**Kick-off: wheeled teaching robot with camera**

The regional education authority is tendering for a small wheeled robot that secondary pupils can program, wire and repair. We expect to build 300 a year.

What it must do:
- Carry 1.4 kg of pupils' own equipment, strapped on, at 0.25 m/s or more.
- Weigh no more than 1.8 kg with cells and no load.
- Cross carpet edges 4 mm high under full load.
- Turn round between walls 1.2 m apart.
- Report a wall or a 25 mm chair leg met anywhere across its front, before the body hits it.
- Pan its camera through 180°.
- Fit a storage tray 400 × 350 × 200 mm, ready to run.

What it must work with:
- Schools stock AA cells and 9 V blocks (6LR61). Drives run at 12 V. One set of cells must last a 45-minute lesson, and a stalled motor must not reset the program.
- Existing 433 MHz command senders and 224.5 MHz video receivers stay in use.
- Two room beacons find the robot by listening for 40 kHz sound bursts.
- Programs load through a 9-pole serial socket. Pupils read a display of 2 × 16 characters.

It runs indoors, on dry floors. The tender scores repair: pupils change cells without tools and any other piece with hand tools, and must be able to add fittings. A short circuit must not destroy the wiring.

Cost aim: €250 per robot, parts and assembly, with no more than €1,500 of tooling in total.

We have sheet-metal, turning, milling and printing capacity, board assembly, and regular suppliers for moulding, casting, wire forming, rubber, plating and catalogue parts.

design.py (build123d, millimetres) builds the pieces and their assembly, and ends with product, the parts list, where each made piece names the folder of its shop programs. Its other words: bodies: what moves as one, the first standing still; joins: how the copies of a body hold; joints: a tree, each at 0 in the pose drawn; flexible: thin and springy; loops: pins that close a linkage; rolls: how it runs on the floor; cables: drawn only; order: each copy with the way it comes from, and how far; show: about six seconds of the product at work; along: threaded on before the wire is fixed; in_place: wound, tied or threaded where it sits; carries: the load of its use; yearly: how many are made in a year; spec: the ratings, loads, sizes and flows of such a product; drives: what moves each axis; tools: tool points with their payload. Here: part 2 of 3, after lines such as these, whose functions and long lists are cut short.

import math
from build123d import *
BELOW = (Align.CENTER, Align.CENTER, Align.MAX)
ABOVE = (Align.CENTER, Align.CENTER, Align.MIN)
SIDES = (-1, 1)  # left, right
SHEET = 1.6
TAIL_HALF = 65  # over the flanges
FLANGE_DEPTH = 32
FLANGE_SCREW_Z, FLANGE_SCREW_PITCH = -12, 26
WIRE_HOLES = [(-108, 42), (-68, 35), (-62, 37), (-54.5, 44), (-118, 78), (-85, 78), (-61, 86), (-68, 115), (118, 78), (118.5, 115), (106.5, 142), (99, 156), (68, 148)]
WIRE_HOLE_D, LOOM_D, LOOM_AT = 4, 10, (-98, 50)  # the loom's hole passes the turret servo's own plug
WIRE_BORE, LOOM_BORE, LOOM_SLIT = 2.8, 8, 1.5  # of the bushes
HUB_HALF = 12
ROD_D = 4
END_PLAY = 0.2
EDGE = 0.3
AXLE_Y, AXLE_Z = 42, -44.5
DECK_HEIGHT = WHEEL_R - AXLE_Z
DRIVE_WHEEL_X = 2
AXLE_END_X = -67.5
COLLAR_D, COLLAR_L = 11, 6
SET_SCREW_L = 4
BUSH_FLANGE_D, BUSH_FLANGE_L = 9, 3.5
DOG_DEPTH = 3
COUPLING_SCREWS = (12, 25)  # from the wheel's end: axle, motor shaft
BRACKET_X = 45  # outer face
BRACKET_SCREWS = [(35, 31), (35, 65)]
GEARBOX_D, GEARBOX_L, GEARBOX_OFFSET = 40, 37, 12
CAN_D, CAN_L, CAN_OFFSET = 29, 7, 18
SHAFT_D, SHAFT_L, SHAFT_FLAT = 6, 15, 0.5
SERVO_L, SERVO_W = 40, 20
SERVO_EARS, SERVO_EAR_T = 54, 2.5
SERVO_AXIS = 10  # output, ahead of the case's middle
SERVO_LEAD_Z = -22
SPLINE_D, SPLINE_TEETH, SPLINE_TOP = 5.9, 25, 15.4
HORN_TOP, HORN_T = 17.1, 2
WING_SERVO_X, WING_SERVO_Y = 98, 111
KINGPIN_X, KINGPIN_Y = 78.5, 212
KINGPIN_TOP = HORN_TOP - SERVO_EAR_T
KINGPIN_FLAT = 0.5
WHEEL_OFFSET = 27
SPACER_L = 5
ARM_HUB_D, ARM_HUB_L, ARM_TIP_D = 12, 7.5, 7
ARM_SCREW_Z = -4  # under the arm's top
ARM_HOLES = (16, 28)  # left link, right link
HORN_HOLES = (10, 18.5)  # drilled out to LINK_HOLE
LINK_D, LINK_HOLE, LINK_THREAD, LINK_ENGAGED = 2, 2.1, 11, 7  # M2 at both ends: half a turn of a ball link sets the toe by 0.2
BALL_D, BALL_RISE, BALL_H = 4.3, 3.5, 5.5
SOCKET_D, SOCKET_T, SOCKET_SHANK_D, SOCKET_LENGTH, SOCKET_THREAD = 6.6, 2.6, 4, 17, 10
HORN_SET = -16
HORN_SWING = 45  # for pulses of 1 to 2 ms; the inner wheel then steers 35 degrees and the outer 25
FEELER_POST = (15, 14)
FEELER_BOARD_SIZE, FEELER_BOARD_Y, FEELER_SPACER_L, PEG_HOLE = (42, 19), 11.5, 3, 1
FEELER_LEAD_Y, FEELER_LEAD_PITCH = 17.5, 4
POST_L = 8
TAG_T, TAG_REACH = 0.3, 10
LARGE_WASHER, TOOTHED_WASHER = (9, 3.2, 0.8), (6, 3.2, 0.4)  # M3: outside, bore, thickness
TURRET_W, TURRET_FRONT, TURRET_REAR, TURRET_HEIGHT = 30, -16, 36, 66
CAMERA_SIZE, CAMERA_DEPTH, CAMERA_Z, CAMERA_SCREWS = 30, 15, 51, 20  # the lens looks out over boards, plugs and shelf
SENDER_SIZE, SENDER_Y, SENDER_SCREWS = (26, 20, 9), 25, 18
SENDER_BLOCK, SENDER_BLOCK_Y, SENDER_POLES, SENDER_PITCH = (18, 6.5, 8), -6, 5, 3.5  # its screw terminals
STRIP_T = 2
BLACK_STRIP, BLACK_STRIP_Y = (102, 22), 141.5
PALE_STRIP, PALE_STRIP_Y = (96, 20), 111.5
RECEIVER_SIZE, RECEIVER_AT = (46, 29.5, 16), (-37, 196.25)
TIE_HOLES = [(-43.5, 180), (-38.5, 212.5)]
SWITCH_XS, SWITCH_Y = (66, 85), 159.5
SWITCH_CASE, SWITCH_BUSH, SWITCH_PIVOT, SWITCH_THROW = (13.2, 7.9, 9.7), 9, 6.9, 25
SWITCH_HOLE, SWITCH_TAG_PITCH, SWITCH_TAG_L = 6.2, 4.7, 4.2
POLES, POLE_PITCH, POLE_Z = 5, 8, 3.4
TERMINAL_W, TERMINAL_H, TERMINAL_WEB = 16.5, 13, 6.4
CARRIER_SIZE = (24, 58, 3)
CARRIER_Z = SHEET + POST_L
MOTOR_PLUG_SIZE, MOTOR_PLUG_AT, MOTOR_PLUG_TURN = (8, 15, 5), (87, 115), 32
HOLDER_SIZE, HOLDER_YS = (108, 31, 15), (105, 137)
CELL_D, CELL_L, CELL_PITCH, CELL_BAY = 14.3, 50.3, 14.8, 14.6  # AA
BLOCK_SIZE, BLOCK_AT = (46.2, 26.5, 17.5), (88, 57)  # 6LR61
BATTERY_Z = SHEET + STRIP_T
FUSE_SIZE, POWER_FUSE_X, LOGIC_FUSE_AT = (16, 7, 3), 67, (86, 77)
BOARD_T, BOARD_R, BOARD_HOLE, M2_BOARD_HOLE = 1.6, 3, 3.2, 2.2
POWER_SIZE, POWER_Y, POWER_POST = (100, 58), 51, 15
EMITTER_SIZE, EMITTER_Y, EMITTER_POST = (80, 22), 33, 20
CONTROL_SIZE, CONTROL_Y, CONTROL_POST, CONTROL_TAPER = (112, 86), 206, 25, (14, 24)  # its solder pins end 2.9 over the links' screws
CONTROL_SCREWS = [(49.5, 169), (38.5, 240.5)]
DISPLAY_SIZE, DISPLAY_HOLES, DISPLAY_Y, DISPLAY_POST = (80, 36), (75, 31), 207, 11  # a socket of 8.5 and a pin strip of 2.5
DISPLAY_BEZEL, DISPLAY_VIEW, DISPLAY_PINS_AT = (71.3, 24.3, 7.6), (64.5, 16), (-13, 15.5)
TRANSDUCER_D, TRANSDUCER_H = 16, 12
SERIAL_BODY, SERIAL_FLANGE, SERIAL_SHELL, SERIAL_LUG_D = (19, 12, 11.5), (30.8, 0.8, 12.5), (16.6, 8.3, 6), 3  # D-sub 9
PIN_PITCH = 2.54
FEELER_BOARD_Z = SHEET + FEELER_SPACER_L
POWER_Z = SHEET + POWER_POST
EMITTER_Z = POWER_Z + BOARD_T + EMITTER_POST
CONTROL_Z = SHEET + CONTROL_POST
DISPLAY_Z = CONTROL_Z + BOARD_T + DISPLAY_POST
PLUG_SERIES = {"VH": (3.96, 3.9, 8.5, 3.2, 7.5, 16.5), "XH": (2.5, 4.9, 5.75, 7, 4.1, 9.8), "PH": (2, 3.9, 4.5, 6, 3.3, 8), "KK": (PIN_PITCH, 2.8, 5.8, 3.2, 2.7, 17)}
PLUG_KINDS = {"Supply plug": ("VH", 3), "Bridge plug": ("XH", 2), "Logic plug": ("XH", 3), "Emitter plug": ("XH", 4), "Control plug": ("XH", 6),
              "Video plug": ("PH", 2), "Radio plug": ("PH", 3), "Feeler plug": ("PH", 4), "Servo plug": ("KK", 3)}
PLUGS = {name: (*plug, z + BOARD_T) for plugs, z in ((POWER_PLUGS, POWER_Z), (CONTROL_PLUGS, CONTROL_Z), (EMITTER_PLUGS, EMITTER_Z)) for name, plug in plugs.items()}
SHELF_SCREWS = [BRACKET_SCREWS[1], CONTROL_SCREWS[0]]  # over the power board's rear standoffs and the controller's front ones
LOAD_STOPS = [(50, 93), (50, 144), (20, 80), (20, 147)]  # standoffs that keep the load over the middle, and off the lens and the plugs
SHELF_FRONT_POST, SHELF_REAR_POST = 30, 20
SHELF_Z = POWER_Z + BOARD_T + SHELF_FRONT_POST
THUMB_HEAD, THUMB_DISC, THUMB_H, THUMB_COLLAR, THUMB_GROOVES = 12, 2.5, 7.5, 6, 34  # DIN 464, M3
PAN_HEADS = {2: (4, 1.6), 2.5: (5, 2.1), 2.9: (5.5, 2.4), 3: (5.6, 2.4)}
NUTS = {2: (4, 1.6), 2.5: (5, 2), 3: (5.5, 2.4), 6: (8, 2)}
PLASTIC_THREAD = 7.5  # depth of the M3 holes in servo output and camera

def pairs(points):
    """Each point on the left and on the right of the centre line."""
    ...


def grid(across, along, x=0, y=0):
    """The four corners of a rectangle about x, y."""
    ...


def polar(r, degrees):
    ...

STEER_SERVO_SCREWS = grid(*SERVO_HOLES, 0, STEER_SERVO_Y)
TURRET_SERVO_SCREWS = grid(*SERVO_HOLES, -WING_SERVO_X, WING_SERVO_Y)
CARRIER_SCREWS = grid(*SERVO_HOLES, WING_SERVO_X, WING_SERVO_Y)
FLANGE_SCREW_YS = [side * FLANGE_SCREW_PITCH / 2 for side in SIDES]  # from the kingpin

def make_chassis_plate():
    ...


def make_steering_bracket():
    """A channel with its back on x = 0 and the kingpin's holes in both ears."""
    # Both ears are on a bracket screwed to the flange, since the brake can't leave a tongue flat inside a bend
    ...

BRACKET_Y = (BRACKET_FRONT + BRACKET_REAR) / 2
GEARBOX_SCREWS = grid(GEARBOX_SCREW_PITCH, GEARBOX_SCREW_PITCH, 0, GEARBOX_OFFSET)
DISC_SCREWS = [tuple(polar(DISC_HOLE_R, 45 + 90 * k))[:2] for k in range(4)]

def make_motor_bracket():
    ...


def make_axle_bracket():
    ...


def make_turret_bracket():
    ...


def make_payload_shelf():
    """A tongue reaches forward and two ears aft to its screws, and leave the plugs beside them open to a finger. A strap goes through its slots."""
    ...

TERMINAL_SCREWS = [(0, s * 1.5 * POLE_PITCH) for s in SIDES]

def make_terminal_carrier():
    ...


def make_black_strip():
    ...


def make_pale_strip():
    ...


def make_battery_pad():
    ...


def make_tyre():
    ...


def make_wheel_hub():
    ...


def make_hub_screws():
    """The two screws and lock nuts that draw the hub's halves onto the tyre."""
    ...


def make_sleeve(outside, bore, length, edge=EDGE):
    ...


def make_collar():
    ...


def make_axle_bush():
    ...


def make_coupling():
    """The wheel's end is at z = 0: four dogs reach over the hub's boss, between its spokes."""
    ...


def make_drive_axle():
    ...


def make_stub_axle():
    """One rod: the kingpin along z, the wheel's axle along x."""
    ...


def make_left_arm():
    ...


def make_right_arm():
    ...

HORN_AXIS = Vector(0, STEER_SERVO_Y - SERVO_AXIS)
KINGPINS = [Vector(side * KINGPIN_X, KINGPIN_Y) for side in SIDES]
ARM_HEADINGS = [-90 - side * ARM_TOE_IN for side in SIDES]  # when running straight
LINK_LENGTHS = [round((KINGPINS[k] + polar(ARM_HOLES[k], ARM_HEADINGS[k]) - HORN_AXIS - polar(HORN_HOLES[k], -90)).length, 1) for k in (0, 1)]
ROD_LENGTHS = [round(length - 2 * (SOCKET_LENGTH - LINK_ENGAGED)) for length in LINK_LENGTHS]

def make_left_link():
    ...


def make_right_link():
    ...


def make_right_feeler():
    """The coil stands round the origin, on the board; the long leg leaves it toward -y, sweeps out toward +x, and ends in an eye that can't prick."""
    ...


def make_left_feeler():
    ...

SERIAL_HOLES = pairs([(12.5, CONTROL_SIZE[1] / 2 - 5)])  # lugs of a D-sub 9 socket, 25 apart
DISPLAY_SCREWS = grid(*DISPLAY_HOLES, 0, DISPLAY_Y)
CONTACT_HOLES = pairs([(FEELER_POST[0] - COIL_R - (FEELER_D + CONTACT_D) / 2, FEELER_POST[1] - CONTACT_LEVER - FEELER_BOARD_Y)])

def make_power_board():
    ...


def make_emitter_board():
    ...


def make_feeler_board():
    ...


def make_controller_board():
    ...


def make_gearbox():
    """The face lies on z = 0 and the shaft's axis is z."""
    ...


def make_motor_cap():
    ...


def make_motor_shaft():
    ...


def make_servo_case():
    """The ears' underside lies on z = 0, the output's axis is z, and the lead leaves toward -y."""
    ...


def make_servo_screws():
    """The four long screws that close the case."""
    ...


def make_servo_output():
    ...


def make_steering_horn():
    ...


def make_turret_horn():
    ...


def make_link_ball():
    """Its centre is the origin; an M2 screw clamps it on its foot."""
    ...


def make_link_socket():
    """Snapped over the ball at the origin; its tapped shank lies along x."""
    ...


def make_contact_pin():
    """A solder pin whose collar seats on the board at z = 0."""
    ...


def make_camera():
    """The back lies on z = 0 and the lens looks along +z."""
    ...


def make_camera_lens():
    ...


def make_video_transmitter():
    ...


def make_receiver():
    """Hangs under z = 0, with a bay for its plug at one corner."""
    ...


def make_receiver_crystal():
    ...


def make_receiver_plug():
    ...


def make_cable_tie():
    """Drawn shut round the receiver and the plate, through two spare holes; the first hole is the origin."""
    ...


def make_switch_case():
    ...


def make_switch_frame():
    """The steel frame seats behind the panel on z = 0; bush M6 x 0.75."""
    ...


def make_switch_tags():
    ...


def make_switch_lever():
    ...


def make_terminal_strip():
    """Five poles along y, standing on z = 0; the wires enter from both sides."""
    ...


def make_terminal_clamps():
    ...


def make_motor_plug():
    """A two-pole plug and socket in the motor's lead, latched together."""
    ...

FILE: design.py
def make_board_plug(series, poles):
    """A keyed header with its crimp housing pushed on."""
    pitch, beyond, depth, header_h, plug_depth, height = PLUG_SERIES[series]
    length = (poles - 1) * pitch + beyond
    with BuildPart() as plug:
        Box(length, depth, header_h, align=ABOVE)
        with Locations((0, depth / 2)):
            Box(length - beyond, 0.8, 0.65 * height, align=(Align.CENTER, Align.MAX, Align.MIN))  # locking ramp
        Box(length, plug_depth, height, align=ABOVE)
        with Locations((0, 0, height)), GridLocations(pitch, 0, poles, 1):
            Box(0.75 * pitch, 0.7 * plug_depth, 3, align=BELOW, mode=Mode.SUBTRACT)
    return plug.part


CELL_Z = 1 + CELL_D / 2
CELL_ROOM = 2 * CELL_L + 3
EYELET_D = 2.5


def make_battery_holder():
    """Two rows of two AA cells."""
    length, width, height = HOLDER_SIZE
    with BuildPart() as tray:
        Box(*HOLDER_SIZE, align=ABOVE)
        fillet(tray.edges().filter_by(Axis.Z), 1.5)
        with Locations((0, 0, CELL_Z)), GridLocations(0, CELL_PITCH, 1, 2):
            with Locations((0, 0, (CELL_BAY - CELL_D) / 2)):
                Cylinder(CELL_BAY / 2, CELL_ROOM, rotation=(0, 90, 0), mode=Mode.SUBTRACT)
            Cylinder(EYELET_D / 2, length, rotation=(0, 90, 0), mode=Mode.SUBTRACT)
        with Locations((0, 0, CELL_Z)):
            Box(CELL_ROOM, CELL_PITCH + CELL_D - 0.8, height, align=ABOVE, mode=Mode.SUBTRACT)  # the side walls curl over the cells
            with GridLocations(length / 2, 0, 2, 1):
                Box(length / 5, width, height, align=ABOVE, mode=Mode.SUBTRACT)  # finger gaps
    return tray.part


def make_battery_contacts():
    """Spring and stud at the ends of each row, riveted through the end walls."""
    wall = (HOLDER_SIZE[0] - CELL_ROOM) / 2
    with BuildPart() as contacts:
        for d, length, apart in ((7, 1.5, CELL_ROOM - 1.5), (EYELET_D, wall, CELL_ROOM + wall), (4.5, 0.4, HOLDER_SIZE[0] + 0.4)):
            with Locations((0, 0, CELL_Z)), GridLocations(apart, CELL_PITCH, 2, 2):
                Cylinder(d / 2, length, rotation=(0, 90, 0))
    return contacts.part


def make_cell():
    with BuildPart() as cell:
        Cylinder(CELL_D / 2, CELL_L - 1.2, align=ABOVE)
        chamfer(cell.edges().filter_by(GeomType.CIRCLE), 0.4)
        Cylinder(2.55, CELL_L, align=ABOVE)
    return cell.part


CLIP_T, CLIP_W = 5.5, 26


def make_logic_battery():
    """Lies on z = 0 with its snap clip toward -x."""
    with BuildPart() as battery:
        Box(*BLOCK_SIZE, align=ABOVE)
        fillet(battery.edges().filter_by(Axis.X), 2.2)
    return battery.part


def make_battery_clip():
    with BuildPart() as clip:
        with BuildSketch(Plane.YZ.offset(-BLOCK_SIZE[0] / 2)), Locations((0, BLOCK_SIZE[2] / 2)):
            RectangleRounded(CLIP_W, 13, 4)
        extrude(amount=-CLIP_T)
    return clip.part


def make_fuse():
    """A resettable fuse in a shrink sleeve."""
    with BuildPart() as fuse:
        Box(*FUSE_SIZE)
        fillet(fuse.edges().filter_by(Axis.Z), 2)
        fillet(fuse.edges().filter_by(Plane.XY), 0.8)
    return fuse.part


def make_display_board():
    with BuildPart() as board:
        Box(*DISPLAY_SIZE, BOARD_T, align=ABOVE)
        with Locations(*grid(*DISPLAY_HOLES)):
            Hole(1.25)
    return board.part


def make_display_bezel():
    with BuildPart() as bezel:
        with Locations((0, 0, BOARD_T)):
            Box(*DISPLAY_BEZEL, align=ABOVE)
            Box(*DISPLAY_VIEW, DISPLAY_BEZEL[2], align=ABOVE, mode=Mode.SUBTRACT)
    return bezel.part


def make_display_glass():
    with BuildPart() as glass:
        with Locations((0, 0, BOARD_T)):
            Box(*DISPLAY_VIEW, DISPLAY_BEZEL[2] - 0.6, align=ABOVE)
    return glass.part


def make_display_header():
    with BuildPart() as header:
        Box(16 * PIN_PITCH, PIN_PITCH, DISPLAY_POST, align=ABOVE)
    return header.part


def make_serial_socket():
    """Stands on the board at z = 0 with its lugs on y = 0, and faces +y."""
    width, thick, height = SERIAL_FLANGE
    shell_w, shell_h, shell_l = SERIAL_SHELL
    with BuildPart() as socket:
        Box(*SERIAL_BODY, align=ABOVE)
        Box(width, 8, 3, align=ABOVE)
        with Locations((0, SERIAL_BODY[1] / 2, 0)):
            Box(width, thick, height, align=(Align.CENTER, Align.MIN, Align.MIN))
        with Locations(*[(x, 0, 0) for x, _ in SERIAL_HOLES]):
            Cylinder(SERIAL_LUG_D / 2, BOARD_T + 1, align=BELOW)
        with BuildSketch(Plane((0, SERIAL_BODY[1] / 2 + thick, height / 2), (1, 0, 0), (0, 1, 0))) as shell:
            Trapezoid(shell_w, shell_h, 80)
            fillet(shell.vertices(), 2)
            for y, poles in ((-1.42, 5), (1.42, 4)):
                with Locations((0, y)), GridLocations(2.77, 0, poles, 1):
                    Circle(0.6, mode=Mode.SUBTRACT)
        extrude(amount=shell_l)
    return socket.part


def make_transducer():
    with BuildPart() as can:
        Cylinder(TRANSDUCER_D / 2, TRANSDUCER_H, align=ABOVE)
        fillet(can.edges().group_by(Axis.Z)[-1], 0.6)
        with Locations((0, 0, TRANSDUCER_H)):
            Hole(TRANSDUCER_D / 2 - 1.5, 4)
        with Locations((0, 0, TRANSDUCER_H - 4)):
            Cone(1, 3.5, 2, align=ABOVE)
    return can.part


# ---------------------------------------------------------------- standard parts


def make_screw(d, length, head=None, point=None):
    """Pan head with a cross recess."""
    head_d, head_h = head or PAN_HEADS[d]
    with BuildPart() as screw:
        Cylinder(head_d / 2, head_h, align=ABOVE)
        fillet(screw.edges().group_by(Axis.Z)[-1], head_h / 2)
        Cylinder(d / 2, length, align=BELOW)
        chamfer(screw.edges().group_by(Axis.Z)[0], point or 0.12 * d)
        with Locations((0, 0, head_h)), PolarLocations(0, 2, angular_range=180):
            Box(head_d / 2, d / 4, head_h * 0.6, align=BELOW, mode=Mode.SUBTRACT)
    return screw.part


def make_tapping_screw(d, length):
    return make_screw(d, length, point=0.38 * d)


def make_set_screw():
    with BuildPart() as screw:
        Cylinder(1.5, SET_SCREW_L, align=BELOW)
        chamfer(screw.edges().group_by(Axis.Z)[0], 0.36)
        with BuildSketch():
            RegularPolygon(0.75, 6, major_radius=False)
        extrude(amount=-1.5, mode=Mode.SUBTRACT)
    return screw.part


def make_hexagon(d, flats, length, turn=30):
    """A nut or a standoff, threaded right through."""
    with BuildPart() as hexagon:
        with BuildSketch():
            RegularPolygon(flats / 2, 6, major_radius=False, rotation=turn)
            Circle(d / 2, mode=Mode.SUBTRACT)
        extrude(amount=length)
    return hexagon.part


def make_nut(d):
    return make_hexagon(d, *NUTS[d], turn=0)


def make_lock_nut():
    """M3, with a nylon ring in its crown."""
    with BuildPart() as nut:
        add(make_nut(3))
        Cylinder(2.6, 4, align=ABOVE)
        fillet(nut.edges().group_by(Axis.Z)[-1], 0.6)
        Hole(1.5)
    return nut.part


def make_stud_standoff(length):
    """M3, with a stud of 6 below and a thread 6 deep above."""
    with BuildPart() as standoff:
        add(make_hexagon(3, 5.5, length))
        with Locations((0, 0, length - 6)):
            Cylinder(1.5, length, align=BELOW)
    return standoff.part


def make_thumb_screw():
    with BuildPart() as screw:
        with Locations((0, 0, THUMB_H)):
            Cylinder(THUMB_HEAD / 2, THUMB_DISC, align=BELOW)
        chamfer(screw.edges().filter_by(GeomType.CIRCLE), EDGE)
        with Locations((0, 0, THUMB_H)), PolarLocations(THUMB_HEAD / 2, THUMB_GROOVES):
            Box(0.6, 0.6, THUMB_DISC, rotation=(0, 0, 45), align=BELOW, mode=Mode.SUBTRACT)  # straight knurl
        Cylinder(THUMB_COLLAR / 2, THUMB_H, align=ABOVE)
        Cylinder(1.5, 6, align=BELOW)
        chamfer(screw.edges().group_by(Axis.Z)[0], EDGE)
    return screw.part


def make_toothed_washer():
    with BuildPart() as washer:
        add(make_sleeve(*TOOTHED_WASHER, 0))
        with PolarLocations(TOOTHED_WASHER[0] / 2, 6):
            Box(1.2, 1, TOOTHED_WASHER[2], align=ABOVE, mode=Mode.SUBTRACT)
    return washer.part


def make_snap_bush(hole, bore, slit=0):
    """Its head lies on the deck, and its slit skirt springs out under the plate. One that is slit right through goes on over wires that are there."""
    r, barb, rim = hole / 2, 0.3, 0.8
    with BuildPart() as bush:
        with BuildSketch(Plane.XZ) as section:
            Polygon((bore / 2, -rim), (r - barb, -rim), (r + barb, 0), (r - 0.05, 0), (r - 0.05, SHEET), (r + rim, SHEET), (r + rim, SHEET + rim), (bore / 2, SHEET + rim), align=None)
            fillet(section.vertices().group_by(Axis.Y)[-1], 0.4)
        revolve(axis=Axis.Z)
        with Locations((0, 0, SHEET)), PolarLocations(0, 2, angular_range=180):
            Box(2 * hole, 0.6, 2 * SHEET, align=BELOW, mode=Mode.SUBTRACT)
        if slit:
            Box(slit, hole, 4 * SHEET, align=(Align.CENTER, Align.MAX, Align.CENTER), mode=Mode.SUBTRACT)
    return bush.part


def make_solder_tag():
    with BuildPart() as tag:
        with BuildSketch():
            Circle(2.75)
            with Locations((TAG_REACH / 2 + 0.5, 0)):
                SlotCenterToCenter(TAG_REACH - 1, 3)
            Circle(1.6, mode=Mode.SUBTRACT)
            with Locations((TAG_REACH, 0)):
                Circle(0.7, mode=Mode.SUBTRACT)
        extrude(amount=TAG_T)
    return tag.part


# ---------------------------------------------------------------- places, in the robot's own frame

DOWN = Rot(180, 0, 0)
ALONG_X = Rot(0, 90, 0)
AGAINST_X = Rot(0, -90, 0)


def heading(vector):
    return math.degrees(math.atan2(vector.Y, vector.X))


def linkage(k, horn):
    """For a horn angle: the ends of link k (0 left, 1 right), and the angle that its wheel steers."""
    pin = HORN_AXIS + polar(HORN_HOLES[k], horn - 90)
    span = pin - KINGPINS[k]
    corner = math.degrees(math.acos((span.length**2 + ARM_HOLES[k] ** 2 - LINK_LENGTHS[k] ** 2) / (2 * span.length * ARM_HOLES[k])))
    arm = heading(span) + SIDES[k] * corner
    return pin, KINGPINS[k] + polar(ARM_HOLES[k], arm), (arm - ARM_HEADINGS[k] + 180) % 360 - 180


HORN_PINS, ARM_PINS, STEERED = zip(*[linkage(k, HORN_SET) for k in (0, 1)])
LINK_Z = Vector(0, 0, KINGPIN_TOP + BALL_RISE)
LINKS = [Pos((a + b) / 2 + LINK_Z) * Rot(0, 0, heading(b - a)) for a, b in zip(HORN_PINS, ARM_PINS)]
BALLS = [link * Rot(0, 0, turn) * Pos(-length / 2, 0) for link, length in zip(LINKS, LINK_LENGTHS) for turn in (0, 180)]  # on the horn, then on the arm
FLANGES = [Pos(side * TAIL_HALF, KINGPIN_Y) * Rot(0, 0, out) for side, out in zip(SIDES, (180, 0))]  # x points outward
KNUCKLES = [Pos(pin) * Rot(0, 0, angle + out) for pin, angle, out in zip(KINGPINS, STEERED, (180, 0))]
ARMS = [Pos(pin + Vector(0, 0, KINGPIN_TOP)) * Rot(0, 0, arm + angle) for pin, arm, angle in zip(KINGPINS, ARM_HEADINGS, STEERED)]
AXLE = Pos(0, AXLE_Y, AXLE_Z) * ALONG_X  # z runs along the drive axle
WHEELS = [AXLE * Pos(0, 0, DRIVE_WHEEL_X), *[knuckle * Pos(WHEEL_OFFSET, 0, AXLE_Z) * ALONG_X for knuckle in KNUCKLES]]
COUPLING = WHEELS[0] * Pos(0, 0, HUB_HALF - DOG_DEPTH)
GEARMOTOR = Pos(BRACKET_X, AXLE_Y, AXLE_Z) * AGAINST_X
BUSH = Pos(SHEET - BRACKET_X, AXLE_Y, AXLE_Z) * AGAINST_X
COLLARS = [WHEELS[0] * Pos(0, 0, -HUB_HALF - COLLAR_L) * Rot(0, 0, 90), BUSH * Pos(0, 0, -BUSH_FLANGE_L - END_PLAY - COLLAR_L) * Rot(0, 0, 90),
           *[place for side, knuckle, wheel in zip(SIDES, KNUCKLES, WHEELS[1:]) for place in (
               knuckle * Pos(0, 0, -FLANGE_DEPTH - COLLAR_L) * Rot(0, 0, -90 * side),
               wheel * Pos(0, 0, -HUB_HALF - END_PLAY - COLLAR_L),
               wheel * Pos(0, 0, HUB_HALF + SPACER_L + END_PLAY))]]
SET_SCREWS = [*[collar * Pos(ROD_D / 2 + SET_SCREW_L, 0, COLLAR_L / 2) * ALONG_X for collar in COLLARS],
              *[COUPLING * Pos(0, r + SET_SCREW_L, z) * Rot(-90, 0, 0) for r, z in zip((ROD_D / 2, SHAFT_D / 2 - SHAFT_FLAT), COUPLING_SCREWS)],
              *[knuckle * Pos(ROD_D / 2 - KINGPIN_FLAT + SET_SCREW_L, 0, KINGPIN_TOP + ARM_SCREW_Z) * ALONG_X for knuckle in KNUCKLES]]
SERVOS = [Pos(0, HORN_AXIS.Y, -SERVO_EAR_T), Pos(-WING_SERVO_X, WING_SERVO_Y - SERVO_AXIS, SHEET)]
OUTPUTS = [SERVOS[0] * Rot(0, 0, HORN_SET), SERVOS[1]]
TURRET = OUTPUTS[1] * Pos(0, 0, HORN_TOP)
CAMERA = TURRET * Pos(0, TURRET_FRONT, CAMERA_Z) * Rot(90, 0, 0)
SWITCHES = [Pos(x, SWITCH_Y) for x in SWITCH_XS]
TERMINALS = Pos(WING_SERVO_X, WING_SERVO_Y, CARRIER_Z) * DOWN
MOTOR_PLUG = Pos(*MOTOR_PLUG_AT, CARRIER_Z - TERMINAL_H) * Rot(0, 0, MOTOR_PLUG_TURN)
HOLDERS = [Pos(0, y, BATTERY_Z) for y in HOLDER_YS]
CELLS = [holder * Rot(0, 0, turn) * Pos(x, CELL_PITCH / 2, CELL_Z) * ALONG_X for holder in HOLDERS for turn in (0, 180) for x in (-CELL_L, 0)]
FUSES = [HOLDERS[0] * Pos(POWER_FUSE_X, -CELL_PITCH / 2, CELL_Z), Pos(*LOGIC_FUSE_AT, BATTERY_Z + BLOCK_SIZE[2] / 2)]
POSTS = pairs([FEELER_POST])
FEELER_TOP = FEELER_BOARD_Z + BOARD_T
EARTH_TAG = Pos(*POSTS[0], -TOOTHED_WASHER[2] - TAG_T) * Rot(0, 0, 30)


def plug_place(name):
    kind, x, y, turn, z = PLUGS[name]
    return Pos(x, y, z) * Rot(0, 0, turn)


def plugs_of(kind):
    return [name for name, plug in PLUGS.items() if plug[0] == kind]


def plugs(kind):
    """The copies of one kind of plug, in their places."""
    plug = make_board_plug(*PLUG_KINDS[kind])
    return [plug_place(name) * plug for name in plugs_of(kind)]


if __name__ == "__main__":
    tyre, wheel_hub, hub_screws, collar = make_tyre(), make_wheel_hub(), make_hub_screws(), make_collar()
    steering_bracket, stub_axle, link_ball, link_socket = make_steering_bracket(), make_stub_axle(), make_link_ball(), make_link_socket()
    servo_case, servo_screws, servo_output = make_servo_case(), make_servo_screws(), make_servo_output()
    switch_frame, switch_case, switch_tags, switch_lever = make_switch_frame(), make_switch_case(), make_switch_tags(), make_switch_lever()
    holder, contacts, cell, black_strip = make_battery_holder(), make_battery_contacts(), make_cell(), make_black_strip()
    m3x6, m3x8, m3x20 = [make_screw(3, length) for length in (6, 8, 20)]
    m2x5, m2x6, m2x10 = [make_screw(2, length) for length in (5, 6, 10)]
    m2_5x12, set_screw, thumb_screw = make_screw(2.5, 12), make_set_screw(), make_thumb_screw()
    st2_9_short, st2_9_long = make_tapping_screw(2.9, 6.5), make_tapping_screw(2.9, 16)
    m3_nut, m2_5_nut, m2_nut, switch_nut = make_nut(3), make_nut(2.5), make_nut(2), make_nut(6)
    large_washer, toothed_washer, contact_pin = make_sleeve(*LARGE_WASHER, 0), make_toothed_washer(), make_contact_pin()
    axle_spacer, post, feeler_spacer = make_sleeve(8, 4.3, SPACER_L, 0.2), make_sleeve(6, 3.2, POST_L, 0.2), make_sleeve(6, 3.2, FEELER_SPACER_L, 0.2)
    power_standoff, control_standoff = make_hexagon(3, 5.5, POWER_POST), make_hexagon(3, 5.5, CONTROL_POST)
    display_standoff, emitter_standoff = make_hexagon(2, 4, DISPLAY_POST), make_stud_standoff(EMITTER_POST)
    shelf_front_standoff, shelf_rear_standoff = make_stud_standoff(SHELF_FRONT_POST), make_stud_standoff(SHELF_REAR_POST)
    fuse, wire_bush = make_fuse(), make_snap_bush(WIRE_HOLE_D, WIRE_BORE)
    assembly = Compound(children=[
        Pos() * make_chassis_plate(),  # Chassis plate-1
        Pos(BRACKET_X, BRACKET_Y) * Rot(0, 180, 0) * make_motor_bracket(),  # Motor bracket-1
        Pos(-BRACKET_X, BRACKET_Y) * DOWN * make_axle_bracket(),  # Axle bracket-1
        *[Pos(x, y, -SHEET) * DOWN * m3x8 for x, y in pairs(BRACKET_SCREWS)],  # Bracket screw
        GEARMOTOR * make_gearbox(),  # Gearmotor-1
        GEARMOTOR * make_motor_cap(),  # Gearmotor cap-1
        GEARMOTOR * make_motor_shaft(),  # Gearmotor shaft-1
        *[GEARMOTOR * Pos(x, y, SHEET) * m3x6 for x, y in GEARBOX_SCREWS],  # Motor screw
        COUPLING * make_coupling(),  # Coupling-1
        AXLE * Pos(0, 0, AXLE_END_X) * make_drive_axle(),  # Drive axle-1
        BUSH * make_axle_bush(),  # Axle bush-1
        *[wheel * tyre for wheel in WHEELS],  # Tyre
        *[wheel * wheel_hub for wheel in WHEELS],  # Wheel hub
        *[wheel * hub_screws for wheel in WHEELS],  # Hub screws
        *[place * collar for place in COLLARS],  # Collar
        *[place * set_screw for place in SET_SCREWS],  # Set screw
        *[flange * Pos(0, 0, -FLANGE_DEPTH) * steering_bracket for flange in FLANGES],  # Steering bracket
        *[flange * Pos(SHEET, y, FLANGE_SCREW_Z) * ALONG_X * m3x6 for flange in FLANGES for y in FLANGE_SCREW_YS],  # Flange screw
        *[flange * Pos(-SHEET, y, FLANGE_SCREW_Z) * AGAINST_X * m3_nut for flange in FLANGES for y in FLANGE_SCREW_YS],  # Flange nut
        *[knuckle * Pos(0, 0, AXLE_Z) * stub_axle for knuckle in KNUCKLES],  # Stub axle
        *[knuckle * Pos(0, 0, KINGPIN_TOP - ARM_HUB_L - SPACER_L) * axle_spacer for knuckle in KNUCKLES],  # Kingpin spacer
        *[wheel * Pos(0, 0, HUB_HALF + END_PLAY) * axle_spacer for wheel in WHEELS[1:]],  # Wheel spacer
        ARMS[0] * make_left_arm(),  # Left arm-1
        ARMS[1] * make_right_arm(),  # Right arm-1
        LINKS[0] * make_left_link(),  # Left link-1
        LINKS[1] * make_right_link(),  # Right link-1
        *[place * link_socket for place in BALLS],  # Link socket
        *[place * Pos(SOCKET_LENGTH, 0) * ALONG_X * m2_nut for place in BALLS],  # Jam nut
        *[place * link_ball for place in BALLS],  # Link ball
        *[place * Pos(0, 0, BALL_H - BALL_RISE) * m2x10 for place in BALLS],  # Link screw
        *[place * Pos(0, 0, -BALL_RISE - HORN_T) * DOWN * m2_nut for place in BALLS],  # Link nut
        *[place * servo_case for place in SERVOS],  # Servo case
        *[place * servo_screws for place in SERVOS],  # Servo case screws
        *[place * servo_output for place in OUTPUTS],  # Servo output
        OUTPUTS[0] * make_steering_horn(),  # Steering horn-1
        OUTPUTS[1] * make_turret_horn(),  # Turret horn-1
        *[place * Pos(0, 0, HORN_TOP) * m3x8 for place in OUTPUTS],  # Horn screw
        *[Pos(x, y, -SERVO_EAR_T) * DOWN * m3x8 for x, y in STEER_SERVO_SCREWS],  # Steering servo screw
        *[Pos(x, y, SHEET) * m3_nut for x, y in STEER_SERVO_SCREWS],  # Steering servo nut
        *[Pos(x, y, SHEET + SERVO_EAR_T) * st2_9_short for x, y in TURRET_SERVO_SCREWS],  # Turret servo screw
        TURRET * Pos(0, TURRET_FRONT) * Rot(0, 0, 90) * make_turret_bracket(),  # Turret bracket-1
        *[TURRET * Pos(x, y, SHEET) * m2x6 for x, y in DISC_SCREWS],  # Turret screw
        *[TURRET * Pos(x, y, -HORN_T) * DOWN * m2_nut for x, y in DISC_SCREWS],  # Turret nut
        CAMERA * make_camera(),  # Camera-1
        CAMERA * make_camera_lens(),  # Camera lens-1
        *[CAMERA * Pos(s * CAMERA_SCREWS / 2, 0, -SHEET) * DOWN * m3x8 for s in SIDES],  # Camera screw
        TURRET * Pos(0, SENDER_Y, SHEET) * make_video_transmitter(),  # Video transmitter-1
        *[TURRET * Pos(s * SENDER_SCREWS / 2, SENDER_Y) * DOWN * m3x6 for s in SIDES],  # Transmitter screw
        *[Pos(x, y, SHEET) * feeler_spacer for x, y in POSTS],  # Feeler spacer
        Pos(0, FEELER_BOARD_Y, FEELER_BOARD_Z) * make_feeler_board(),  # Feeler board-1
        *[Pos(x, y + FEELER_BOARD_Y, FEELER_TOP) * contact_pin for x, y in CONTACT_HOLES],  # Contact pin
        Pos(*POSTS[0], FEELER_TOP) * make_left_feeler(),  # Left feeler-1
        Pos(*POSTS[1], FEELER_TOP) * make_right_feeler(),  # Right feeler-1
        *[Pos(x, y, FEELER_TOP) * post for x, y in POSTS],  # Feeler post
        *[Pos(x, y, FEELER_TOP + POST_L) * large_washer for x, y in POSTS],  # Feeler washer
        *[Pos(x, y, FEELER_TOP + POST_L + LARGE_WASHER[2]) * m3x20 for x, y in POSTS],  # Feeler screw
        *[Pos(x, y) * DOWN * toothed_washer for x, y in POSTS],  # Toothed washer
        EARTH_TAG * make_solder_tag(),  # Solder tag-1
        *[Pos(x, y, -TOOTHED_WASHER[2] - tag) * DOWN * m3_nut for (x, y), tag in zip(POSTS, (TAG_T, 0))],  # Feeler nut
        *[place * switch_frame for place in SWITCHES],  # Switch frame
        *[place * switch_case for place in SWITCHES],  # Switch case
        *[place * switch_tags for place in SWITCHES],  # Switch terminals
        *[place * switch_lever for place in SWITCHES],  # Switch lever
        *[place * Pos(0, 0, SHEET) * switch_nut for place in SWITCHES],  # Switch nut
        Pos(WING_SERVO_X, WING_SERVO_Y, CARRIER_Z) * make_terminal_carrier(),  # Terminal carrier-1
        *[Pos(x, y, SHEET) * post for x, y in CARRIER_SCREWS],  # Carrier post
        *[Pos(x, y, CARRIER_Z + CARRIER_SIZE[2]) * st2_9_long for x, y in CARRIER_SCREWS],  # Carrier screw
        TERMINALS * make_terminal_strip(),  # Terminal strip-1
        TERMINALS * make_terminal_clamps(),  # Terminal clamps-1
        *[TERMINALS * Pos(x, y, TERMINAL_WEB) * m2_5x12 for x, y in TERMINAL_SCREWS],  # Terminal screw
        *[TERMINALS * Pos(x, y, -CARRIER_SIZE[2]) * DOWN * m2_5_nut for x, y in TERMINAL_SCREWS],  # Terminal nut
        MOTOR_PLUG * make_motor_plug(),  # Motor plug-1
        Pos(*RECEIVER_AT) * make_receiver(),  # Receiver-1
        Pos(*RECEIVER_AT) * make_receiver_crystal(),  # Receiver crystal-1
        Pos(*RECEIVER_AT) * make_receiver_plug(),  # Receiver plug-1
        Pos(*TIE_HOLES[0]) * make_cable_tie(),  # Cable tie-1
        Pos(0, PALE_STRIP_Y, -STRIP_T) * make_pale_strip(),  # Pale strip-1
        *[Pos(0, y, z) * black_strip for y, z in ((BLACK_STRIP_Y, -STRIP_T), (PALE_STRIP_Y + 1, SHEET), (HOLDER_YS[1], SHEET))],  # Black strip
        Pos(*BLOCK_AT, SHEET) * make_battery_pad(),  # Battery pad-1
        *[place * holder for place in HOLDERS],  # Battery holder
        *[place * contacts for place in HOLDERS],  # Battery contacts
        *[place * cell for place in CELLS],  # Cell
        Pos(*BLOCK_AT, BATTERY_Z) * make_logic_battery(),  # Logic battery-1
        Pos(*BLOCK_AT, BATTERY_Z) * make_battery_clip(),  # Battery clip-1
        FUSES[0] * fuse,  # Power fuse-1
        FUSES[1] * fuse,  # Logic fuse-1
        *[Pos(x, y) * wire_bush for x, y in WIRE_HOLES],  # Wire bush
        Pos(*LOOM_AT) * make_snap_bush(LOOM_D, LOOM_BORE, LOOM_SLIT),  # Loom bush-1
        *[Pos(x, y, SHEET) * power_standoff for x, y in pairs(BRACKET_SCREWS)],  # Power standoff
        Pos(0, POWER_Y, POWER_Z) * make_power_board(),  # Power board-1
        *[Pos(x, y, POWER_Z + BOARD_T) * shelf_front_standoff for x, y in pairs(SHELF_SCREWS[:1])],  # Front shelf standoff
        *[Pos(x, y, POWER_Z + BOARD_T) * emitter_standoff for x, y in pairs(BRACKET_SCREWS[:1])],  # Emitter standoff
        Pos(0, EMITTER_Y, EMITTER_Z) * make_emitter_board(),  # Emitter board-1
        Pos(0, EMITTER_Y, EMITTER_Z + BOARD_T) * make_transducer(),  # Transducer-1
        *[Pos(x, y, EMITTER_Z + BOARD_T) * m3x6 for x, y in pairs(BRACKET_SCREWS[:1])],  # Emitter screw
        *[Pos(x, y) * DOWN * m3x6 for x, y in pairs(CONTROL_SCREWS)],  # Standoff screw
        *[Pos(x, y, SHEET) * control_standoff for x, y in pairs(CONTROL_SCREWS)],  # Controller standoff
        Pos(0, CONTROL_Y, CONTROL_Z) * make_controller_board(),  # Controller board-1
        *[Pos(x, y, CONTROL_Z + BOARD_T) * m3x6 for x, y in pairs(CONTROL_SCREWS[1:])],  # Controller screw
        *[Pos(x, y, CONTROL_Z + BOARD_T) * shelf_rear_standoff for x, y in pairs(SHELF_SCREWS[1:])],  # Rear shelf standoff
        Pos(0, 0, SHELF_Z) * make_payload_shelf(),  # Payload shelf-1
        *[Pos(x, y, SHELF_Z + SHEET) * power_standoff for x, y in pairs(LOAD_STOPS)],  # Load stop
        *[Pos(x, y, SHELF_Z) * DOWN * m3x6 for x, y in pairs(LOAD_STOPS)],  # Stop screw
        *[Pos(x, y, SHELF_Z + SHEET) * thumb_screw for x, y in pairs(SHELF_SCREWS)],  # Shelf screw
        *[Pos(x, y, CONTROL_Z + BOARD_T) * display_standoff for x, y in DISPLAY_SCREWS],  # Display standoff
        *[Pos(x, y, z) * turn * m2x5 for z, turn in ((CONTROL_Z, DOWN), (DISPLAY_Z + BOARD_T, Rot(0, 0, 0))) for x, y in DISPLAY_SCREWS],  # Display screw
        Pos(DISPLAY_PINS_AT[0], DISPLAY_Y + DISPLAY_PINS_AT[1], CONTROL_Z + BOARD_T) * make_display_header(),  # Display header-1
        Pos(0, CONTROL_Y + SERIAL_HOLES[0][1], CONTROL_Z + BOARD_T) * make_serial_socket(),  # Serial socket-1
        Pos(0, DISPLAY_Y, DISPLAY_Z) * make_display_board(),  # Display board-1
        Pos(0, DISPLAY_Y, DISPLAY_Z) * make_display_bezel(),  # Display bezel-1
        Pos(0, DISPLAY_Y, DISPLAY_Z) * make_display_glass(),  # Display glass-1
        *plugs("Supply plug"),  # Supply plug
        *plugs("Bridge plug"),  # Bridge plug
        *plugs("Logic plug"),  # Logic plug
        *plugs("Emitter plug"),  # Emitter plug
        *plugs("Control plug"),  # Control plug
        *plugs("Video plug"),  # Video plug
        *plugs("Radio plug"),  # Radio plug
        *plugs("Feeler plug"),  # Feeler plug
        *plugs("Servo plug"),  # Servo plug
    ])
    assembly.location = Pos(0, 0, DECK_HEIGHT)


# ---------------------------------------------------------------- the product

UP, UNDER, LEFT, RIGHT, AHEAD, AFT = (0, 0, 1), (0, 0, -1), (-1, 0, 0), (1, 0, 0), (0, -1, 0), (0, 1, 0)


def at(point):
    """A point of the robot, as it stands on the floor."""
    return list(Vector(point) + Vector(0, 0, DECK_HEIGHT))


def way(direction):
    """A direction, or the z axis of a place."""
    return list(Plane(direction).z_dir if isinstance(direction, Location) else Vector(direction).normalized())


def copies(name, *numbers):
    return [f"{name}-{n}" for n in numbers]


def each(name, count):
    return copies(name, *range(1, count + 1))


def put(names, source, travel=20):
    return {"put": [names] if isinstance(names, str) else names, "from": way(source), "travel": travel}


def set_screw_step(n):
    return put(f"Set screw-{n}", SET_SCREWS[n - 1], 8)


def wheel_copies(k):
    return [f"{piece}-{k + 1}" for piece in ("Tyre", "Wheel hub", "Hub screws")]


def ball_copies(*numbers):
    return [name for piece in ("Link ball", "Link screw", "Link nut") for name in copies(piece, *numbers)]


def link_group(k):
    """A rod with a jam nut and a ball link screwed onto each end."""
    side = ("Left", "Right")[k]
    ends = [put([f"{piece}-{n + 1}" for piece in pieces], BALLS[n] * AGAINST_X, 12) for n in (2 * k, 2 * k + 1) for pieces in (["Jam nut"], ["Link socket", "Link ball"])]
    return {"group": f"{side} rod", "steps": [{"put": [f"{side} link-1"]}, *ends]}


def knuckle_steps(k):
    """Bracket, stub axle, arm and wheel of one side."""
    side, first, outside, both = ("left", "right")[k], 3 + 3 * k, (SIDES[k], 0, 0), (2 * k + 1, 2 * k + 2)
    return [
        put(f"Steering bracket-{k + 1}", outside), put(copies("Flange screw", *both), outside), put(copies("Flange nut", *both), -Vector(outside), 10),
        {"group": f"{side} stub", "steps": [{"put": [f"Stub axle-{k + 1}"]}, put(f"Collar-{first}", UP, 60), set_screw_step(first),
                                            put(f"Collar-{first + 1}", WHEELS[k + 1], 50), set_screw_step(first + 1)]},
        put(f"@{side} stub", UNDER, 60), put(f"Kingpin spacer-{k + 1}", UP), put(f"{side.title()} arm-1", UP), set_screw_step(11 + k),
        put(wheel_copies(k + 1), WHEELS[k + 1], 50), put(f"Wheel spacer-{k + 1}", WHEELS[k + 1]),
        put(f"Collar-{first + 2}", WHEELS[k + 1]), set_screw_step(first + 2)]


def knuckle_copies(k):
    collars = range(3 + 3 * k, 6 + 3 * k)
    return [f"Stub axle-{k + 1}", f"Kingpin spacer-{k + 1}", f"Wheel spacer-{k + 1}", ("Left arm-1", "Right arm-1")[k], *copies("Collar", *collars), *copies("Set screw", *collars, 11 + k),
            *ball_copies(2 * k + 2)]


def plug_copies(names):
    return [f"{PLUGS[name][0]}-{plugs_of(PLUGS[name][0]).index(name) + 1}" for name in names]


def hinge(name, on, moves, point, axis, **more):
    return {"name": name, "type": "hinge", "on": on, "moves": moves, "at": at(point), "axis": way(axis), **more}


def made(folder, material, finish):
    return {"folder": folder, "material": material, "finish": finish}


def bought(name, material, finish, grams, **more):
    return {"bought": name, "material": material, "finish": finish, "grams": grams, **more}


def thread(d, pitch, start, end, places=((0, 0),), male=False):
    return [{"male": male, "d": d, "pitch": pitch, "from": [x, y, start], "to": [x, y, end]} for x, y in places]


def standoff(d, pitch, length, flats, grams):
    return bought(f"hexagon standoff M{d} x {length}, female-female, {flats} across flats, brass", "brass", "brass", grams,
                  threads=thread(d, pitch, 0, length / 2) + thread(d, pitch, length, length / 2))


def stud_standoff(length, grams):
    return bought(f"male-female hexagon standoff M3 x {length} + 6, 5.5 across flats, brass", "brass", "brass", grams,
                  threads=thread(3, 0.5, -0.75, -6, male=True) + thread(3, 0.5, length, length - 6))


def board_plug(series, poles):
    pitch = PLUG_SERIES[series][0]
    return bought(f"keyed header and plug, {series} series, {pitch} mm pitch, {poles} poles, {PLUG_AMPS[series]} A", "pa6", "white plastic", round(0.1 * pitch * poles, 1))


def link_rod(k):
    ends = [{"male": True, "d": LINK_D, "pitch": 0.4, "from": [s * ROD_LENGTHS[k] / 2, 0, 0], "to": [s * (ROD_LENGTHS[k] / 2 - LINK_THREAD), 0, 0]} for s in SIDES]
    return {**made(("left_link", "right_link")[k], "stainless steel 304", "steel"), "threads": ends}

HIGH, LOW = CARRIER_Z - POLE_Z, SHEET + POLE_Z - CARRIER_Z  # loose wires lie this high over the plate, and under it
WIRE_D = 1.2
POWER_WIRE_D = 1.3  # 0.35 mm2, for all of the 12 V supply and the plate's earth: it outlasts the fuse
FEED_GAP = (WING_SERVO_X - TERMINAL_W / 2 + 1, WING_SERVO_Y + 1.5 * POLE_PITCH)  # the 12 V feed rises through the window between poles 4 and 5, clear of its edge
SERVO_WIRES = {"#e6b422": -1, "red": 0, "brown": 1}  # pulse, plus, earth


def wire(colour, corners, d=WIRE_D, start="chassis", end="chassis"):
    """A wire that rounds off the given corners: it passes through both ends and the middle of each leg between."""
    corners = [Vector(corner) for corner in corners]
    legs = list(zip(corners, corners[1:]))
    points = [corners[0], *[(a + b) / 2 for a, b in legs[1:-1]], corners[-1]]
    bodies = [start] * (len(legs) - 1) + [end]
    return {"d": d, "finish": f"{colour} plastic", "through": [[body, at(point), way(b - a)] for body, point, (a, b) in zip(bodies, points, legs)]}


def down(hole, dx=0, dy=0):
    """Through a hole in the plate, from the deck to the underside."""
    return [(hole[0] + dx, hole[1] + dy, z) for z in (HIGH, LOW)]


def up(hole, dx=0, dy=0):
    return down(hole, dx, dy)[::-1]


def low(*places):
    return [(x, y, LOW) for x, y in places]


def high(*places):
    return [(x, y, HIGH) for x, y in places]


def pin(name, number=None, rise=10):
    """Down into one pole of a board's plug, or into its middle."""
    series, poles = PLUG_KINDS[PLUGS[name][0]]
    pitch, *_, height = PLUG_SERIES[series]
    x = 0 if number is None else (number - (poles + 1) / 2) * pitch
    return [(plug_place(name) * Pos(x, 0, height + z)).position for z in (rise, -1)]


def pole(number, side, reach=8):
    """Into a pole of the terminal strip from the left or the right: 1 earth, 2 and 3 motor, 4 12 V, 5 9 V."""
    y = WING_SERVO_Y + (number - (POLES + 1) / 2) * POLE_PITCH
    return [(WING_SERVO_X + side * x, y, HIGH) for x in (TERMINAL_W / 2 + reach, TERMINAL_W / 2 - 2)]


def switch_tag(k, number):
    return (SWITCH_XS[k] + number * SWITCH_TAG_PITCH, SWITCH_Y, -SWITCH_CASE[2] - SWITCH_TAG_L)


def holder_lead(k, side, reach=10):
    return [(HOLDER_SIZE[0] / 2 + x, HOLDER_YS[k] + side * CELL_PITCH / 2, BATTERY_Z + CELL_Z) for x in (0, reach)]


def clip_lead(side, reach=11):
    return [(BLOCK_AT[0] - (BLOCK_SIZE[0] + CLIP_T) / 2 + side, BLOCK_AT[1] + CLIP_W / 2 + y, BATTERY_Z + BLOCK_SIZE[2] / 2) for y in (0, reach)]


def fuse_lead(k, side, reach):
    return [(FUSES[k] * Pos(side * (FUSE_SIZE[0] / 2 + x), 0)).position for x in (0, reach)]


def motor_plug_end(x, reach):
    return [(MOTOR_PLUG * Pos(x, -MOTOR_PLUG_SIZE[1] / 2 - y, -MOTOR_PLUG_SIZE[2] / 2)).position for y in (reach, 0)]


def servo_lead(k, across):
    return [(SERVOS[k] * Pos(across * WIRE_D, SERVO_AXIS - SERVO_L / 2 - y, SERVO_LEAD_Z)).position for y in (0, 9)]


def feeler_lead(side, rise=5):
    """Up from the feeler board: the left contact, the feelers' earth (0), the right contact."""
    return [(side * FEELER_LEAD_PITCH, FEELER_LEAD_Y, FEELER_TOP + z) for z in (0, rise)]


def sender_pin(number, rise=14):
    x = (number - (SENDER_POLES + 1) / 2) * SENDER_PITCH
    return [(TURRET * Pos(x, SENDER_Y + SENDER_BLOCK_Y, SHEET + SENDER_SIZE[2] + SENDER_BLOCK[2] + z)).position for z in (rise, -1)]


def shifted(points, dx=0, dy=0):
    return [Vector(point) + Vector(dx, dy) for point in points]


# Rails: 12 V, 1 A running and 2.5 A with all drives stalled, from eight AA cells through the power switch and pole 4 to the power board.
#        The fuse lies in the cells' minus lead, ahead of pole 1 and the plate's earth, so that a short from any cell or lead to the plate passes it.
#        5 V, 1.5 A for both servos from the power board's step-down regulator; 9 V, 0.15 A for camera and transmitter from its linear one.
#        9 V, 0.06 A from the block battery through its fuse, the logic switch and pole 5 to the controller, whose own 5 V feeds display, receiver and emitter.
# Drive motor (0.6 A, 1.6 A stalled): H-bridge of 3.6 A that folds back to 0.6 A after 3 s of overload, "motor" plug, poles 2 and 3.
# Steering servo: "steering" plug. Turret servo: "turret" plug, wired alike. Receiver: "radio" plug.
# Feelers: "feelers" plug, with an earth wire of their own; a touch, a broken lead or a dirty contact all read as a bump.
# Emitter: "burst" plugs. It is no sonar: two fixed beacons in the room time its bursts, and so find the robot's place.
# A lead that passes a small bush comes with its plug crimped on, and is threaded by its bare end, which goes to a screw terminal or a solder point.
CABLES = [
    # power battery, its switch, and the feed across the underside
    *[wire(colour, corners, POWER_WIRE_D) for colour, corners in (
        ("black", [*holder_lead(0, -1, 2), fuse_lead(0, -1, 2)[0]]),
        ("black", [*fuse_lead(0, 1, 5), *pole(1, -1, 5)]),
        ("red", [*holder_lead(0, 1, 12), *holder_lead(1, -1, 12)[::-1]]),
        ("#d9c58a", [*holder_lead(1, 1, 10), (68, 148, 8), (68, 148, -9), (55, 155, -12), (47, 165, -14), (53, 172, -15), (60, 168, -15), switch_tag(0, -1)]),
        ("#d9c58a", [switch_tag(0, 0), (67, 151, -15), *low((81, 130)), *up(FEED_GAP), *high((80, 124), (69, 124), (68, 115), (76, 113)), *pole(4, -1)]),
        ("red", [*pole(4, 1, 5)[::-1], *down((118.5, 115), 0, -0.65), (108, 101, -7), (86, 97, -7), *low((62, 97), (28, 92), (-11, 91), (-26, 82), (-47, 82), (-80, 83), (-81, 61), (-84, 45)),
                 *up(LOOM_AT, 2.6, 0), (-70, 48, HIGH), (-58, 48, 43), *pin("12 V", 1, 8)]),
        ("#e6c34a", [*pole(1, 1)[::-1], *down((118, 78), -0.65, 0), *low((104, 80), (88, 77), (76, 85), (49, 84), (27, 82)), (-18, 84, LOW), *low((-40, 93), (-66, 91), (-84, 81), (-99, 77), (-106, 64)),
                     *up(LOOM_AT, -2.6, 0.3), (-70, 54, HIGH), (-58, 52, 43), *pin("12 V", 2, 8)]),
        # the earth of the plate
        ("black", [(EARTH_TAG * Pos(TAG_REACH, 0)).position, (-3, 26, -3.2), (-9, 36, -3.2), *low((-21, 32), (-30, 22), (-42, 18), (-52, 26)), *up((-54.5, 44)), (-56, 56, 20), (-56, 56, 43), *pin("12 V", 3, 8)]))],
    # drive motor
    *[wire("black", [(GEARMOTOR * Pos(k * WIRE_D - 0.6, CAN_OFFSET + CAN_D / 2 + 0.7, -GEARBOX_L - CAN_L)).position, *shifted([(85, 76, -44), (76, 83, -41), (76, 94, -26), (88, 96, -7)], k * WIRE_D),
                     motor_plug_end(k * WIRE_D - 2.7, 0)[1]]) for k in (0, 1)],
    *[wire("white", [*motor_plug_end(1.2 + k * WIRE_D, 16)[::-1], (109 + k, 87 + k, -6), *up((118, 78), 0.35, k * 1.1 - 0.55), (121 + 2 * k, 90, HIGH), *pole(2 + k, 1, 12)], 1.1) for k in (0, 1)],
    *[wire("white", [*pole(2 + k, -1, 9)[::-1], (79, 100 + 6 * k, 28), (66 + 2 * k, 54 - 3 * k, 38), *pin("motor", 1 + k)], 1.1) for k in (0, 1)],
    # logic battery, its switch, and the feed to the controller
    wire("black", [*clip_lead(-1), (76, 90, HIGH), *pole(1, -1, 5)]),
    wire("#e0562a", [*clip_lead(1, LOGIC_FUSE_AT[1] - BLOCK_AT[1] - CLIP_W / 2), fuse_lead(1, -1, 2)[0]]),
    wire("#e0562a", [*fuse_lead(1, 1, 12), (116, 92, 18), (118, 138, 12), (116, 153, HIGH), (116, 153, -7), (104, 145, -11), (96, 151, -14), switch_tag(1, 1)]),
    wire("#e0562a", [switch_tag(1, 0), (88, 164, -21), (99, 158, -18), *up((99, 156)), *high((84, 146)), *pole(5, -1, 10)], 0.9),
    *[wire("white", [*pole(number, 1, 11)[::-1], *down((118.5, 115), dx, 0.35), *low((126 + dx, 123), (116 + dx, 131 + dx)), *up((106.5, 142), dx, 0), (100, 152 + dx, 22), (70, 194 + dx, 47), *pin("9 V", socket)], 1.1)
      for number, socket, dx in ((5, 1, 0.55), (1, 3, -0.55))],
    # controller to power board: earth, servo supply, two directions, enable, turret pulse
    wire("grey", [*pin("drive out", rise=18)[::-1], (63, 174, 56), (61, 150, 32), (61, 96, 32), (62, 74, 46), *pin("drive in", rise=18)], 3),
    # servos
    *[wire(colour, [*servo_lead(0, k), *shifted([(0, 183, -15), *up((11, 177.5)), (26, 158, HIGH), (30, 158, 28), (33, 157, 55)], k * WIRE_D), *pin("steering", 2 + k)]) for colour, k in SERVO_WIRES.items()],
    *[wire(colour, [*servo_lead(1, k), *shifted([(-93, 66, -17), (-98, 52.4, -10), (-98, 52.4, 12), (-80, 62, 12), (-62, 70, 20), (-58, 73, 44)], k * WIRE_D), *pin("turret", 2 + k)]) for colour, k in SERVO_WIRES.items()],
    # camera and transmitter: a slack loop for the turret comes round behind the camera
    wire("red", [*pin("camera", 1)[::-1], (-58, 39, 36), (-70, 44, HIGH), *down(LOOM_AT, 0.8, -2.4), *low((-82, 44), (-74, 25), (-84, 20), (-97, 39)), *up((-108, 42)),
                 (-135, 49, 36), (-156, 38, 40), (-162, 64, 46), (-142, 104, 46), *sender_pin(1)], end="turret"),
    wire("black", [*pin("camera", 2)[::-1], (-58, 41, 36), *down((-62, 37)), *low((-56, 52), (-68, 63), (-84, 61)), *up(LOOM_AT, 0.7, 0.2),
                   (-118, 56, 12), (-136, 80, 24), (-134, 126, 50), *sender_pin(2)], end="turret"),
    wire("black", [*[(CAMERA * Pos(7, CAMERA_SIZE / 2 + y, 6)).position for y in (0, 8)], (TURRET * Pos(7, 0, TURRET_HEIGHT + 8)).position, *sender_pin(5)], 1.8, "turret", "turret"),
    # feelers
    wire("#e6c34a", [*feeler_lead(-1), (-18, 42, 11), (-55, 62, 10), (-86, 52, HIGH + 3), *down(LOOM_AT, -0.7, 0.4), *low((-105, 66), (-96, 76), (-76, 82), (-73, 100)), *up((-68, 115)),
                     *high((-64, 140)), (-64, 180, 20), (-62, 189, 46), *pin("feelers", 1)]),
    wire("black", [*feeler_lead(0), (-12, 40, 9), (-50, 38, 9), (-60, 30, 9), *down((-68, 35)), *low((-72, 55), (-78, 67)), *up((-85, 78)), *high((-66, 92), (-57, 112), (-57, 150)),
                   (-61, 180, 20), (-62, 191.5, 46), *pin("feelers", 2)]),
    wire("white", [*feeler_lead(1), (4, 46, 12), (-50, 50, 12), (-104, 66, 10), *down((-118, 78)), *low((-123, 90), (-120, 101), (-112, 98), (-110, 83), (-88, 79), (-76, 88)), *up((-61, 86)),
                   *high((-60, 110), (-60, 150)), (-67, 182, 20), (-63, 196, 46), *pin("feelers", 4)], 0.9),
    # ultrasonic emitter: its lead has a plug at each end, and stays above the plate
    wire("grey", [*pin("burst in", rise=8)[::-1], (-25, 53, 57), (-26, 53, 38), (-28, 84, 38), (-54, 96, 36), (-54, 142, 36), (-37, 157, 36), (-35, 156, 50), *pin("burst out", rise=12)], 2.2),
    # receiver, and its aerial
    *[wire(colour, [(x, 186.5 + dy, -12), (x - 7, 186.5 + dy * 0.7, -12), (-68, 186.5 + dy / 5, -12), *up((-83 - reach, 181.5 - reach * 0.7)), (-72 - dy, 166, 10), (-65, 178 + 2 * k, 45), *pin("radio", k + 1, 9)])
      for k, (colour, x, dy, reach) in enumerate((("red", -58, 0, 0), ("white", -49, 5, 8), ("#c8574a", -49, 8.5, 11)))],
    wire("black", [(-32, 181.5, -6), (-33, 165, -6), (-18, 157, -6), (-4, 166, -6), (-5, 179, -5), (-9, 180, HIGH), (-40, 174, HIGH)], 0.7),
]

MOTOR = "spur gear motor 40 mm, 12 V, 74 rpm, 0.35 N m, 0.6 A"
SERVO = "hobby servo standard 40 g, plastic gears, 5 V, 0.3 N m"
SWITCH = "miniature toggle switch with M6 bush, SPDT, 3 A"
STRIP = "black screw terminal strip, 5 poles at 8 mm, 24 A"
RADIO = "radio receiver 433 MHz, 5 V 10 mA"
VIDEO = "miniature CCD camera 9 V 0.1 A"
HOLDER = "battery holder 4 x AA, 108 x 31 x 15, leads, 6 V"
BLOCK = "9 V block battery 6LR61 with snap clip, 0.55 Ah"
DISPLAY = "LCD module, 16 x 2 characters, unlit, 5 V 2 mA"
SHEET_ALLOY = "aluminium 5052-H32"
SPRING_WIRE = "spring steel"
WHEEL = "model aircraft wheel 82 x 35 (3 1/4 in), ribbed rubber tyre on a spoked nylon hub, bore 4.1"
BALL_LINK = "ball link M2, nylon socket on a 4.3 mm brass ball"
PLUG_AMPS = {"VH": 10, "XH": 3, "PH": 2, "KK": 4}
LEVER = Vector(0, 0, 14).rotate(Axis.Y, -SWITCH_THROW / 2)  # switches and their nuts go in along the leaning lever
BUSHES = [*each("Wire bush", len(WIRE_HOLES)), "Loom bush-1"]
FEELERS = ["Left feeler-1", "Right feeler-1"]
STEER_RANGE = [-HORN_SWING - HORN_SET, HORN_SWING - HORN_SET]

product = {
    "name": "Three-wheeled teaching robot",
    "yearly": 300,
    "pieces": {
        "Chassis plate": made("chassis_plate", SHEET_ALLOY, "aluminium"),
        "Motor bracket": made("motor_bracket", SHEET_ALLOY, "aluminium"),
        "Axle bracket": made("axle_bracket", SHEET_ALLOY, "aluminium"),
        "Steering bracket": made("steering_bracket", SHEET_ALLOY, "aluminium"),
        "Payload shelf": made("payload_shelf", SHEET_ALLOY, "aluminium"),
        "Turret bracket": made("turret_bracket", SHEET_ALLOY, "aluminium"),
        "Coupling": made("coupling", "aluminium 6061-T6", "aluminium"),
        "Drive axle": made("drive_axle", "brass C360", "brass"),
        "Axle bush": made("axle_bush", "phosphor bronze", "bronze"),
        "Collar": made("collar", "brass C360", "nickel"),
        "Stub axle": made("stub_axle", "stainless steel 304", "steel"),
        "Left arm": made("left_arm", "aluminium 6061-T6", "aluminium"),
        "Right arm": made("right_arm", "aluminium 6061-T6", "aluminium"),
        "Left link": link_rod(0),
        "Right link": link_rod(1),
        "Left feeler": {**made("left_feeler", SPRING_WIRE, "tinned"), "flexible": True},
        "Right feeler": {**made("right_feeler", SPRING_WIRE, "tinned"), "flexible": True},
        "Terminal carrier": made("terminal_carrier", "acetal (POM)", "white plastic"),
        "Black strip": made("black_strip", "fabric", "black fabric"),
        "Pale strip": made("pale_strip", "fabric", "#e6dcc8 fabric"),
        "Battery pad": made("battery_pad", "fabric", "black fabric"),
        "Power board": made("power_board", "FR4", "green"),
        "Controller board": made("controller_board", "FR4", "white"),
        "Emitter board": made("emitter_board", "FR4", "green"),
        "Feeler board": made("feeler_board", "FR4", "green"),
        "Tyre": bought(WHEEL, "rubber NR", "black rubber", 53),
        "Wheel hub": bought(WHEEL, "pa6", "black plastic", 14.6),
        "Hub screws": bought(WHEEL, "steel", "zinc steel", 2.8),
        "Link socket": bought(BALL_LINK, "pa6", "black plastic", 0.2,
                              threads=[{"male": False, "d": LINK_D, "pitch": 0.4, "from": [SOCKET_LENGTH, 0, 0], "to": [SOCKET_LENGTH - SOCKET_THREAD, 0, 0]}]),
        "Link ball": bought(BALL_LINK, "brass", "brass", 0.4),
        "Gearmotor": bought(MOTOR, "steel", "zinc steel", 185, threads=thread(3, 0.5, 0, -6, GEARBOX_SCREWS)),
        "Gearmotor cap": bought(MOTOR, "pvc", "black plastic", 8),
        "Gearmotor shaft": bought(MOTOR, "steel", "steel", 7),
        "Servo case": bought(SERVO, "pa6, glass-filled", "black plastic", 37),
        "Servo case screws": bought(SERVO, "steel", "zinc steel", 1.8),
        "Servo output": bought(SERVO, "pom", "white plastic", 1.2, threads=thread(3, 0.5, SPLINE_TOP, SPLINE_TOP - PLASTIC_THREAD)),
        "Steering horn": bought("servo horn, single arm, 25 teeth", "pom", "white plastic", 0.8),
        "Turret horn": bought("servo horn, disc 24 mm, 25 teeth", "pom", "white plastic", 1.6),
        "Camera": bought(VIDEO, "abs", "black plastic", 20, threads=thread(3, 0.5, 0, PLASTIC_THREAD, pairs([(CAMERA_SCREWS / 2, 0)]))),
        "Camera lens": bought(VIDEO, "glass", "clear", 0.5),
        "Video transmitter": bought("video transmitter 224.5 MHz, 9 V 50 mA, with screw terminals", "steel", "tinned", 14, threads=thread(3, 0.5, 0, 6, pairs([(SENDER_SCREWS / 2, 0)]))),
        "Receiver": bought(RADIO, "abs", "black plastic", 22),
        "Receiver crystal": bought(RADIO, "steel", "nickel", 1),
        "Receiver plug": bought(RADIO, "pa6", "red plastic", 0.5),
        "Cable tie": bought("cable tie 2.5 x 160, nylon, 80 N", "pa66", "natural white nylon", 0.45, flexible=True),
        "Switch frame": bought(SWITCH, "brass", "nickel", 2.1, threads=thread(6, 0.75, 0.5, SWITCH_BUSH, male=True)),
        "Switch case": bought(SWITCH, "thermoset plastic", "black plastic", 1.2),
        "Switch terminals": bought(SWITCH, "brass", "tinned", 0.2),
        "Switch lever": bought(SWITCH, "brass", "chrome", 0.9),
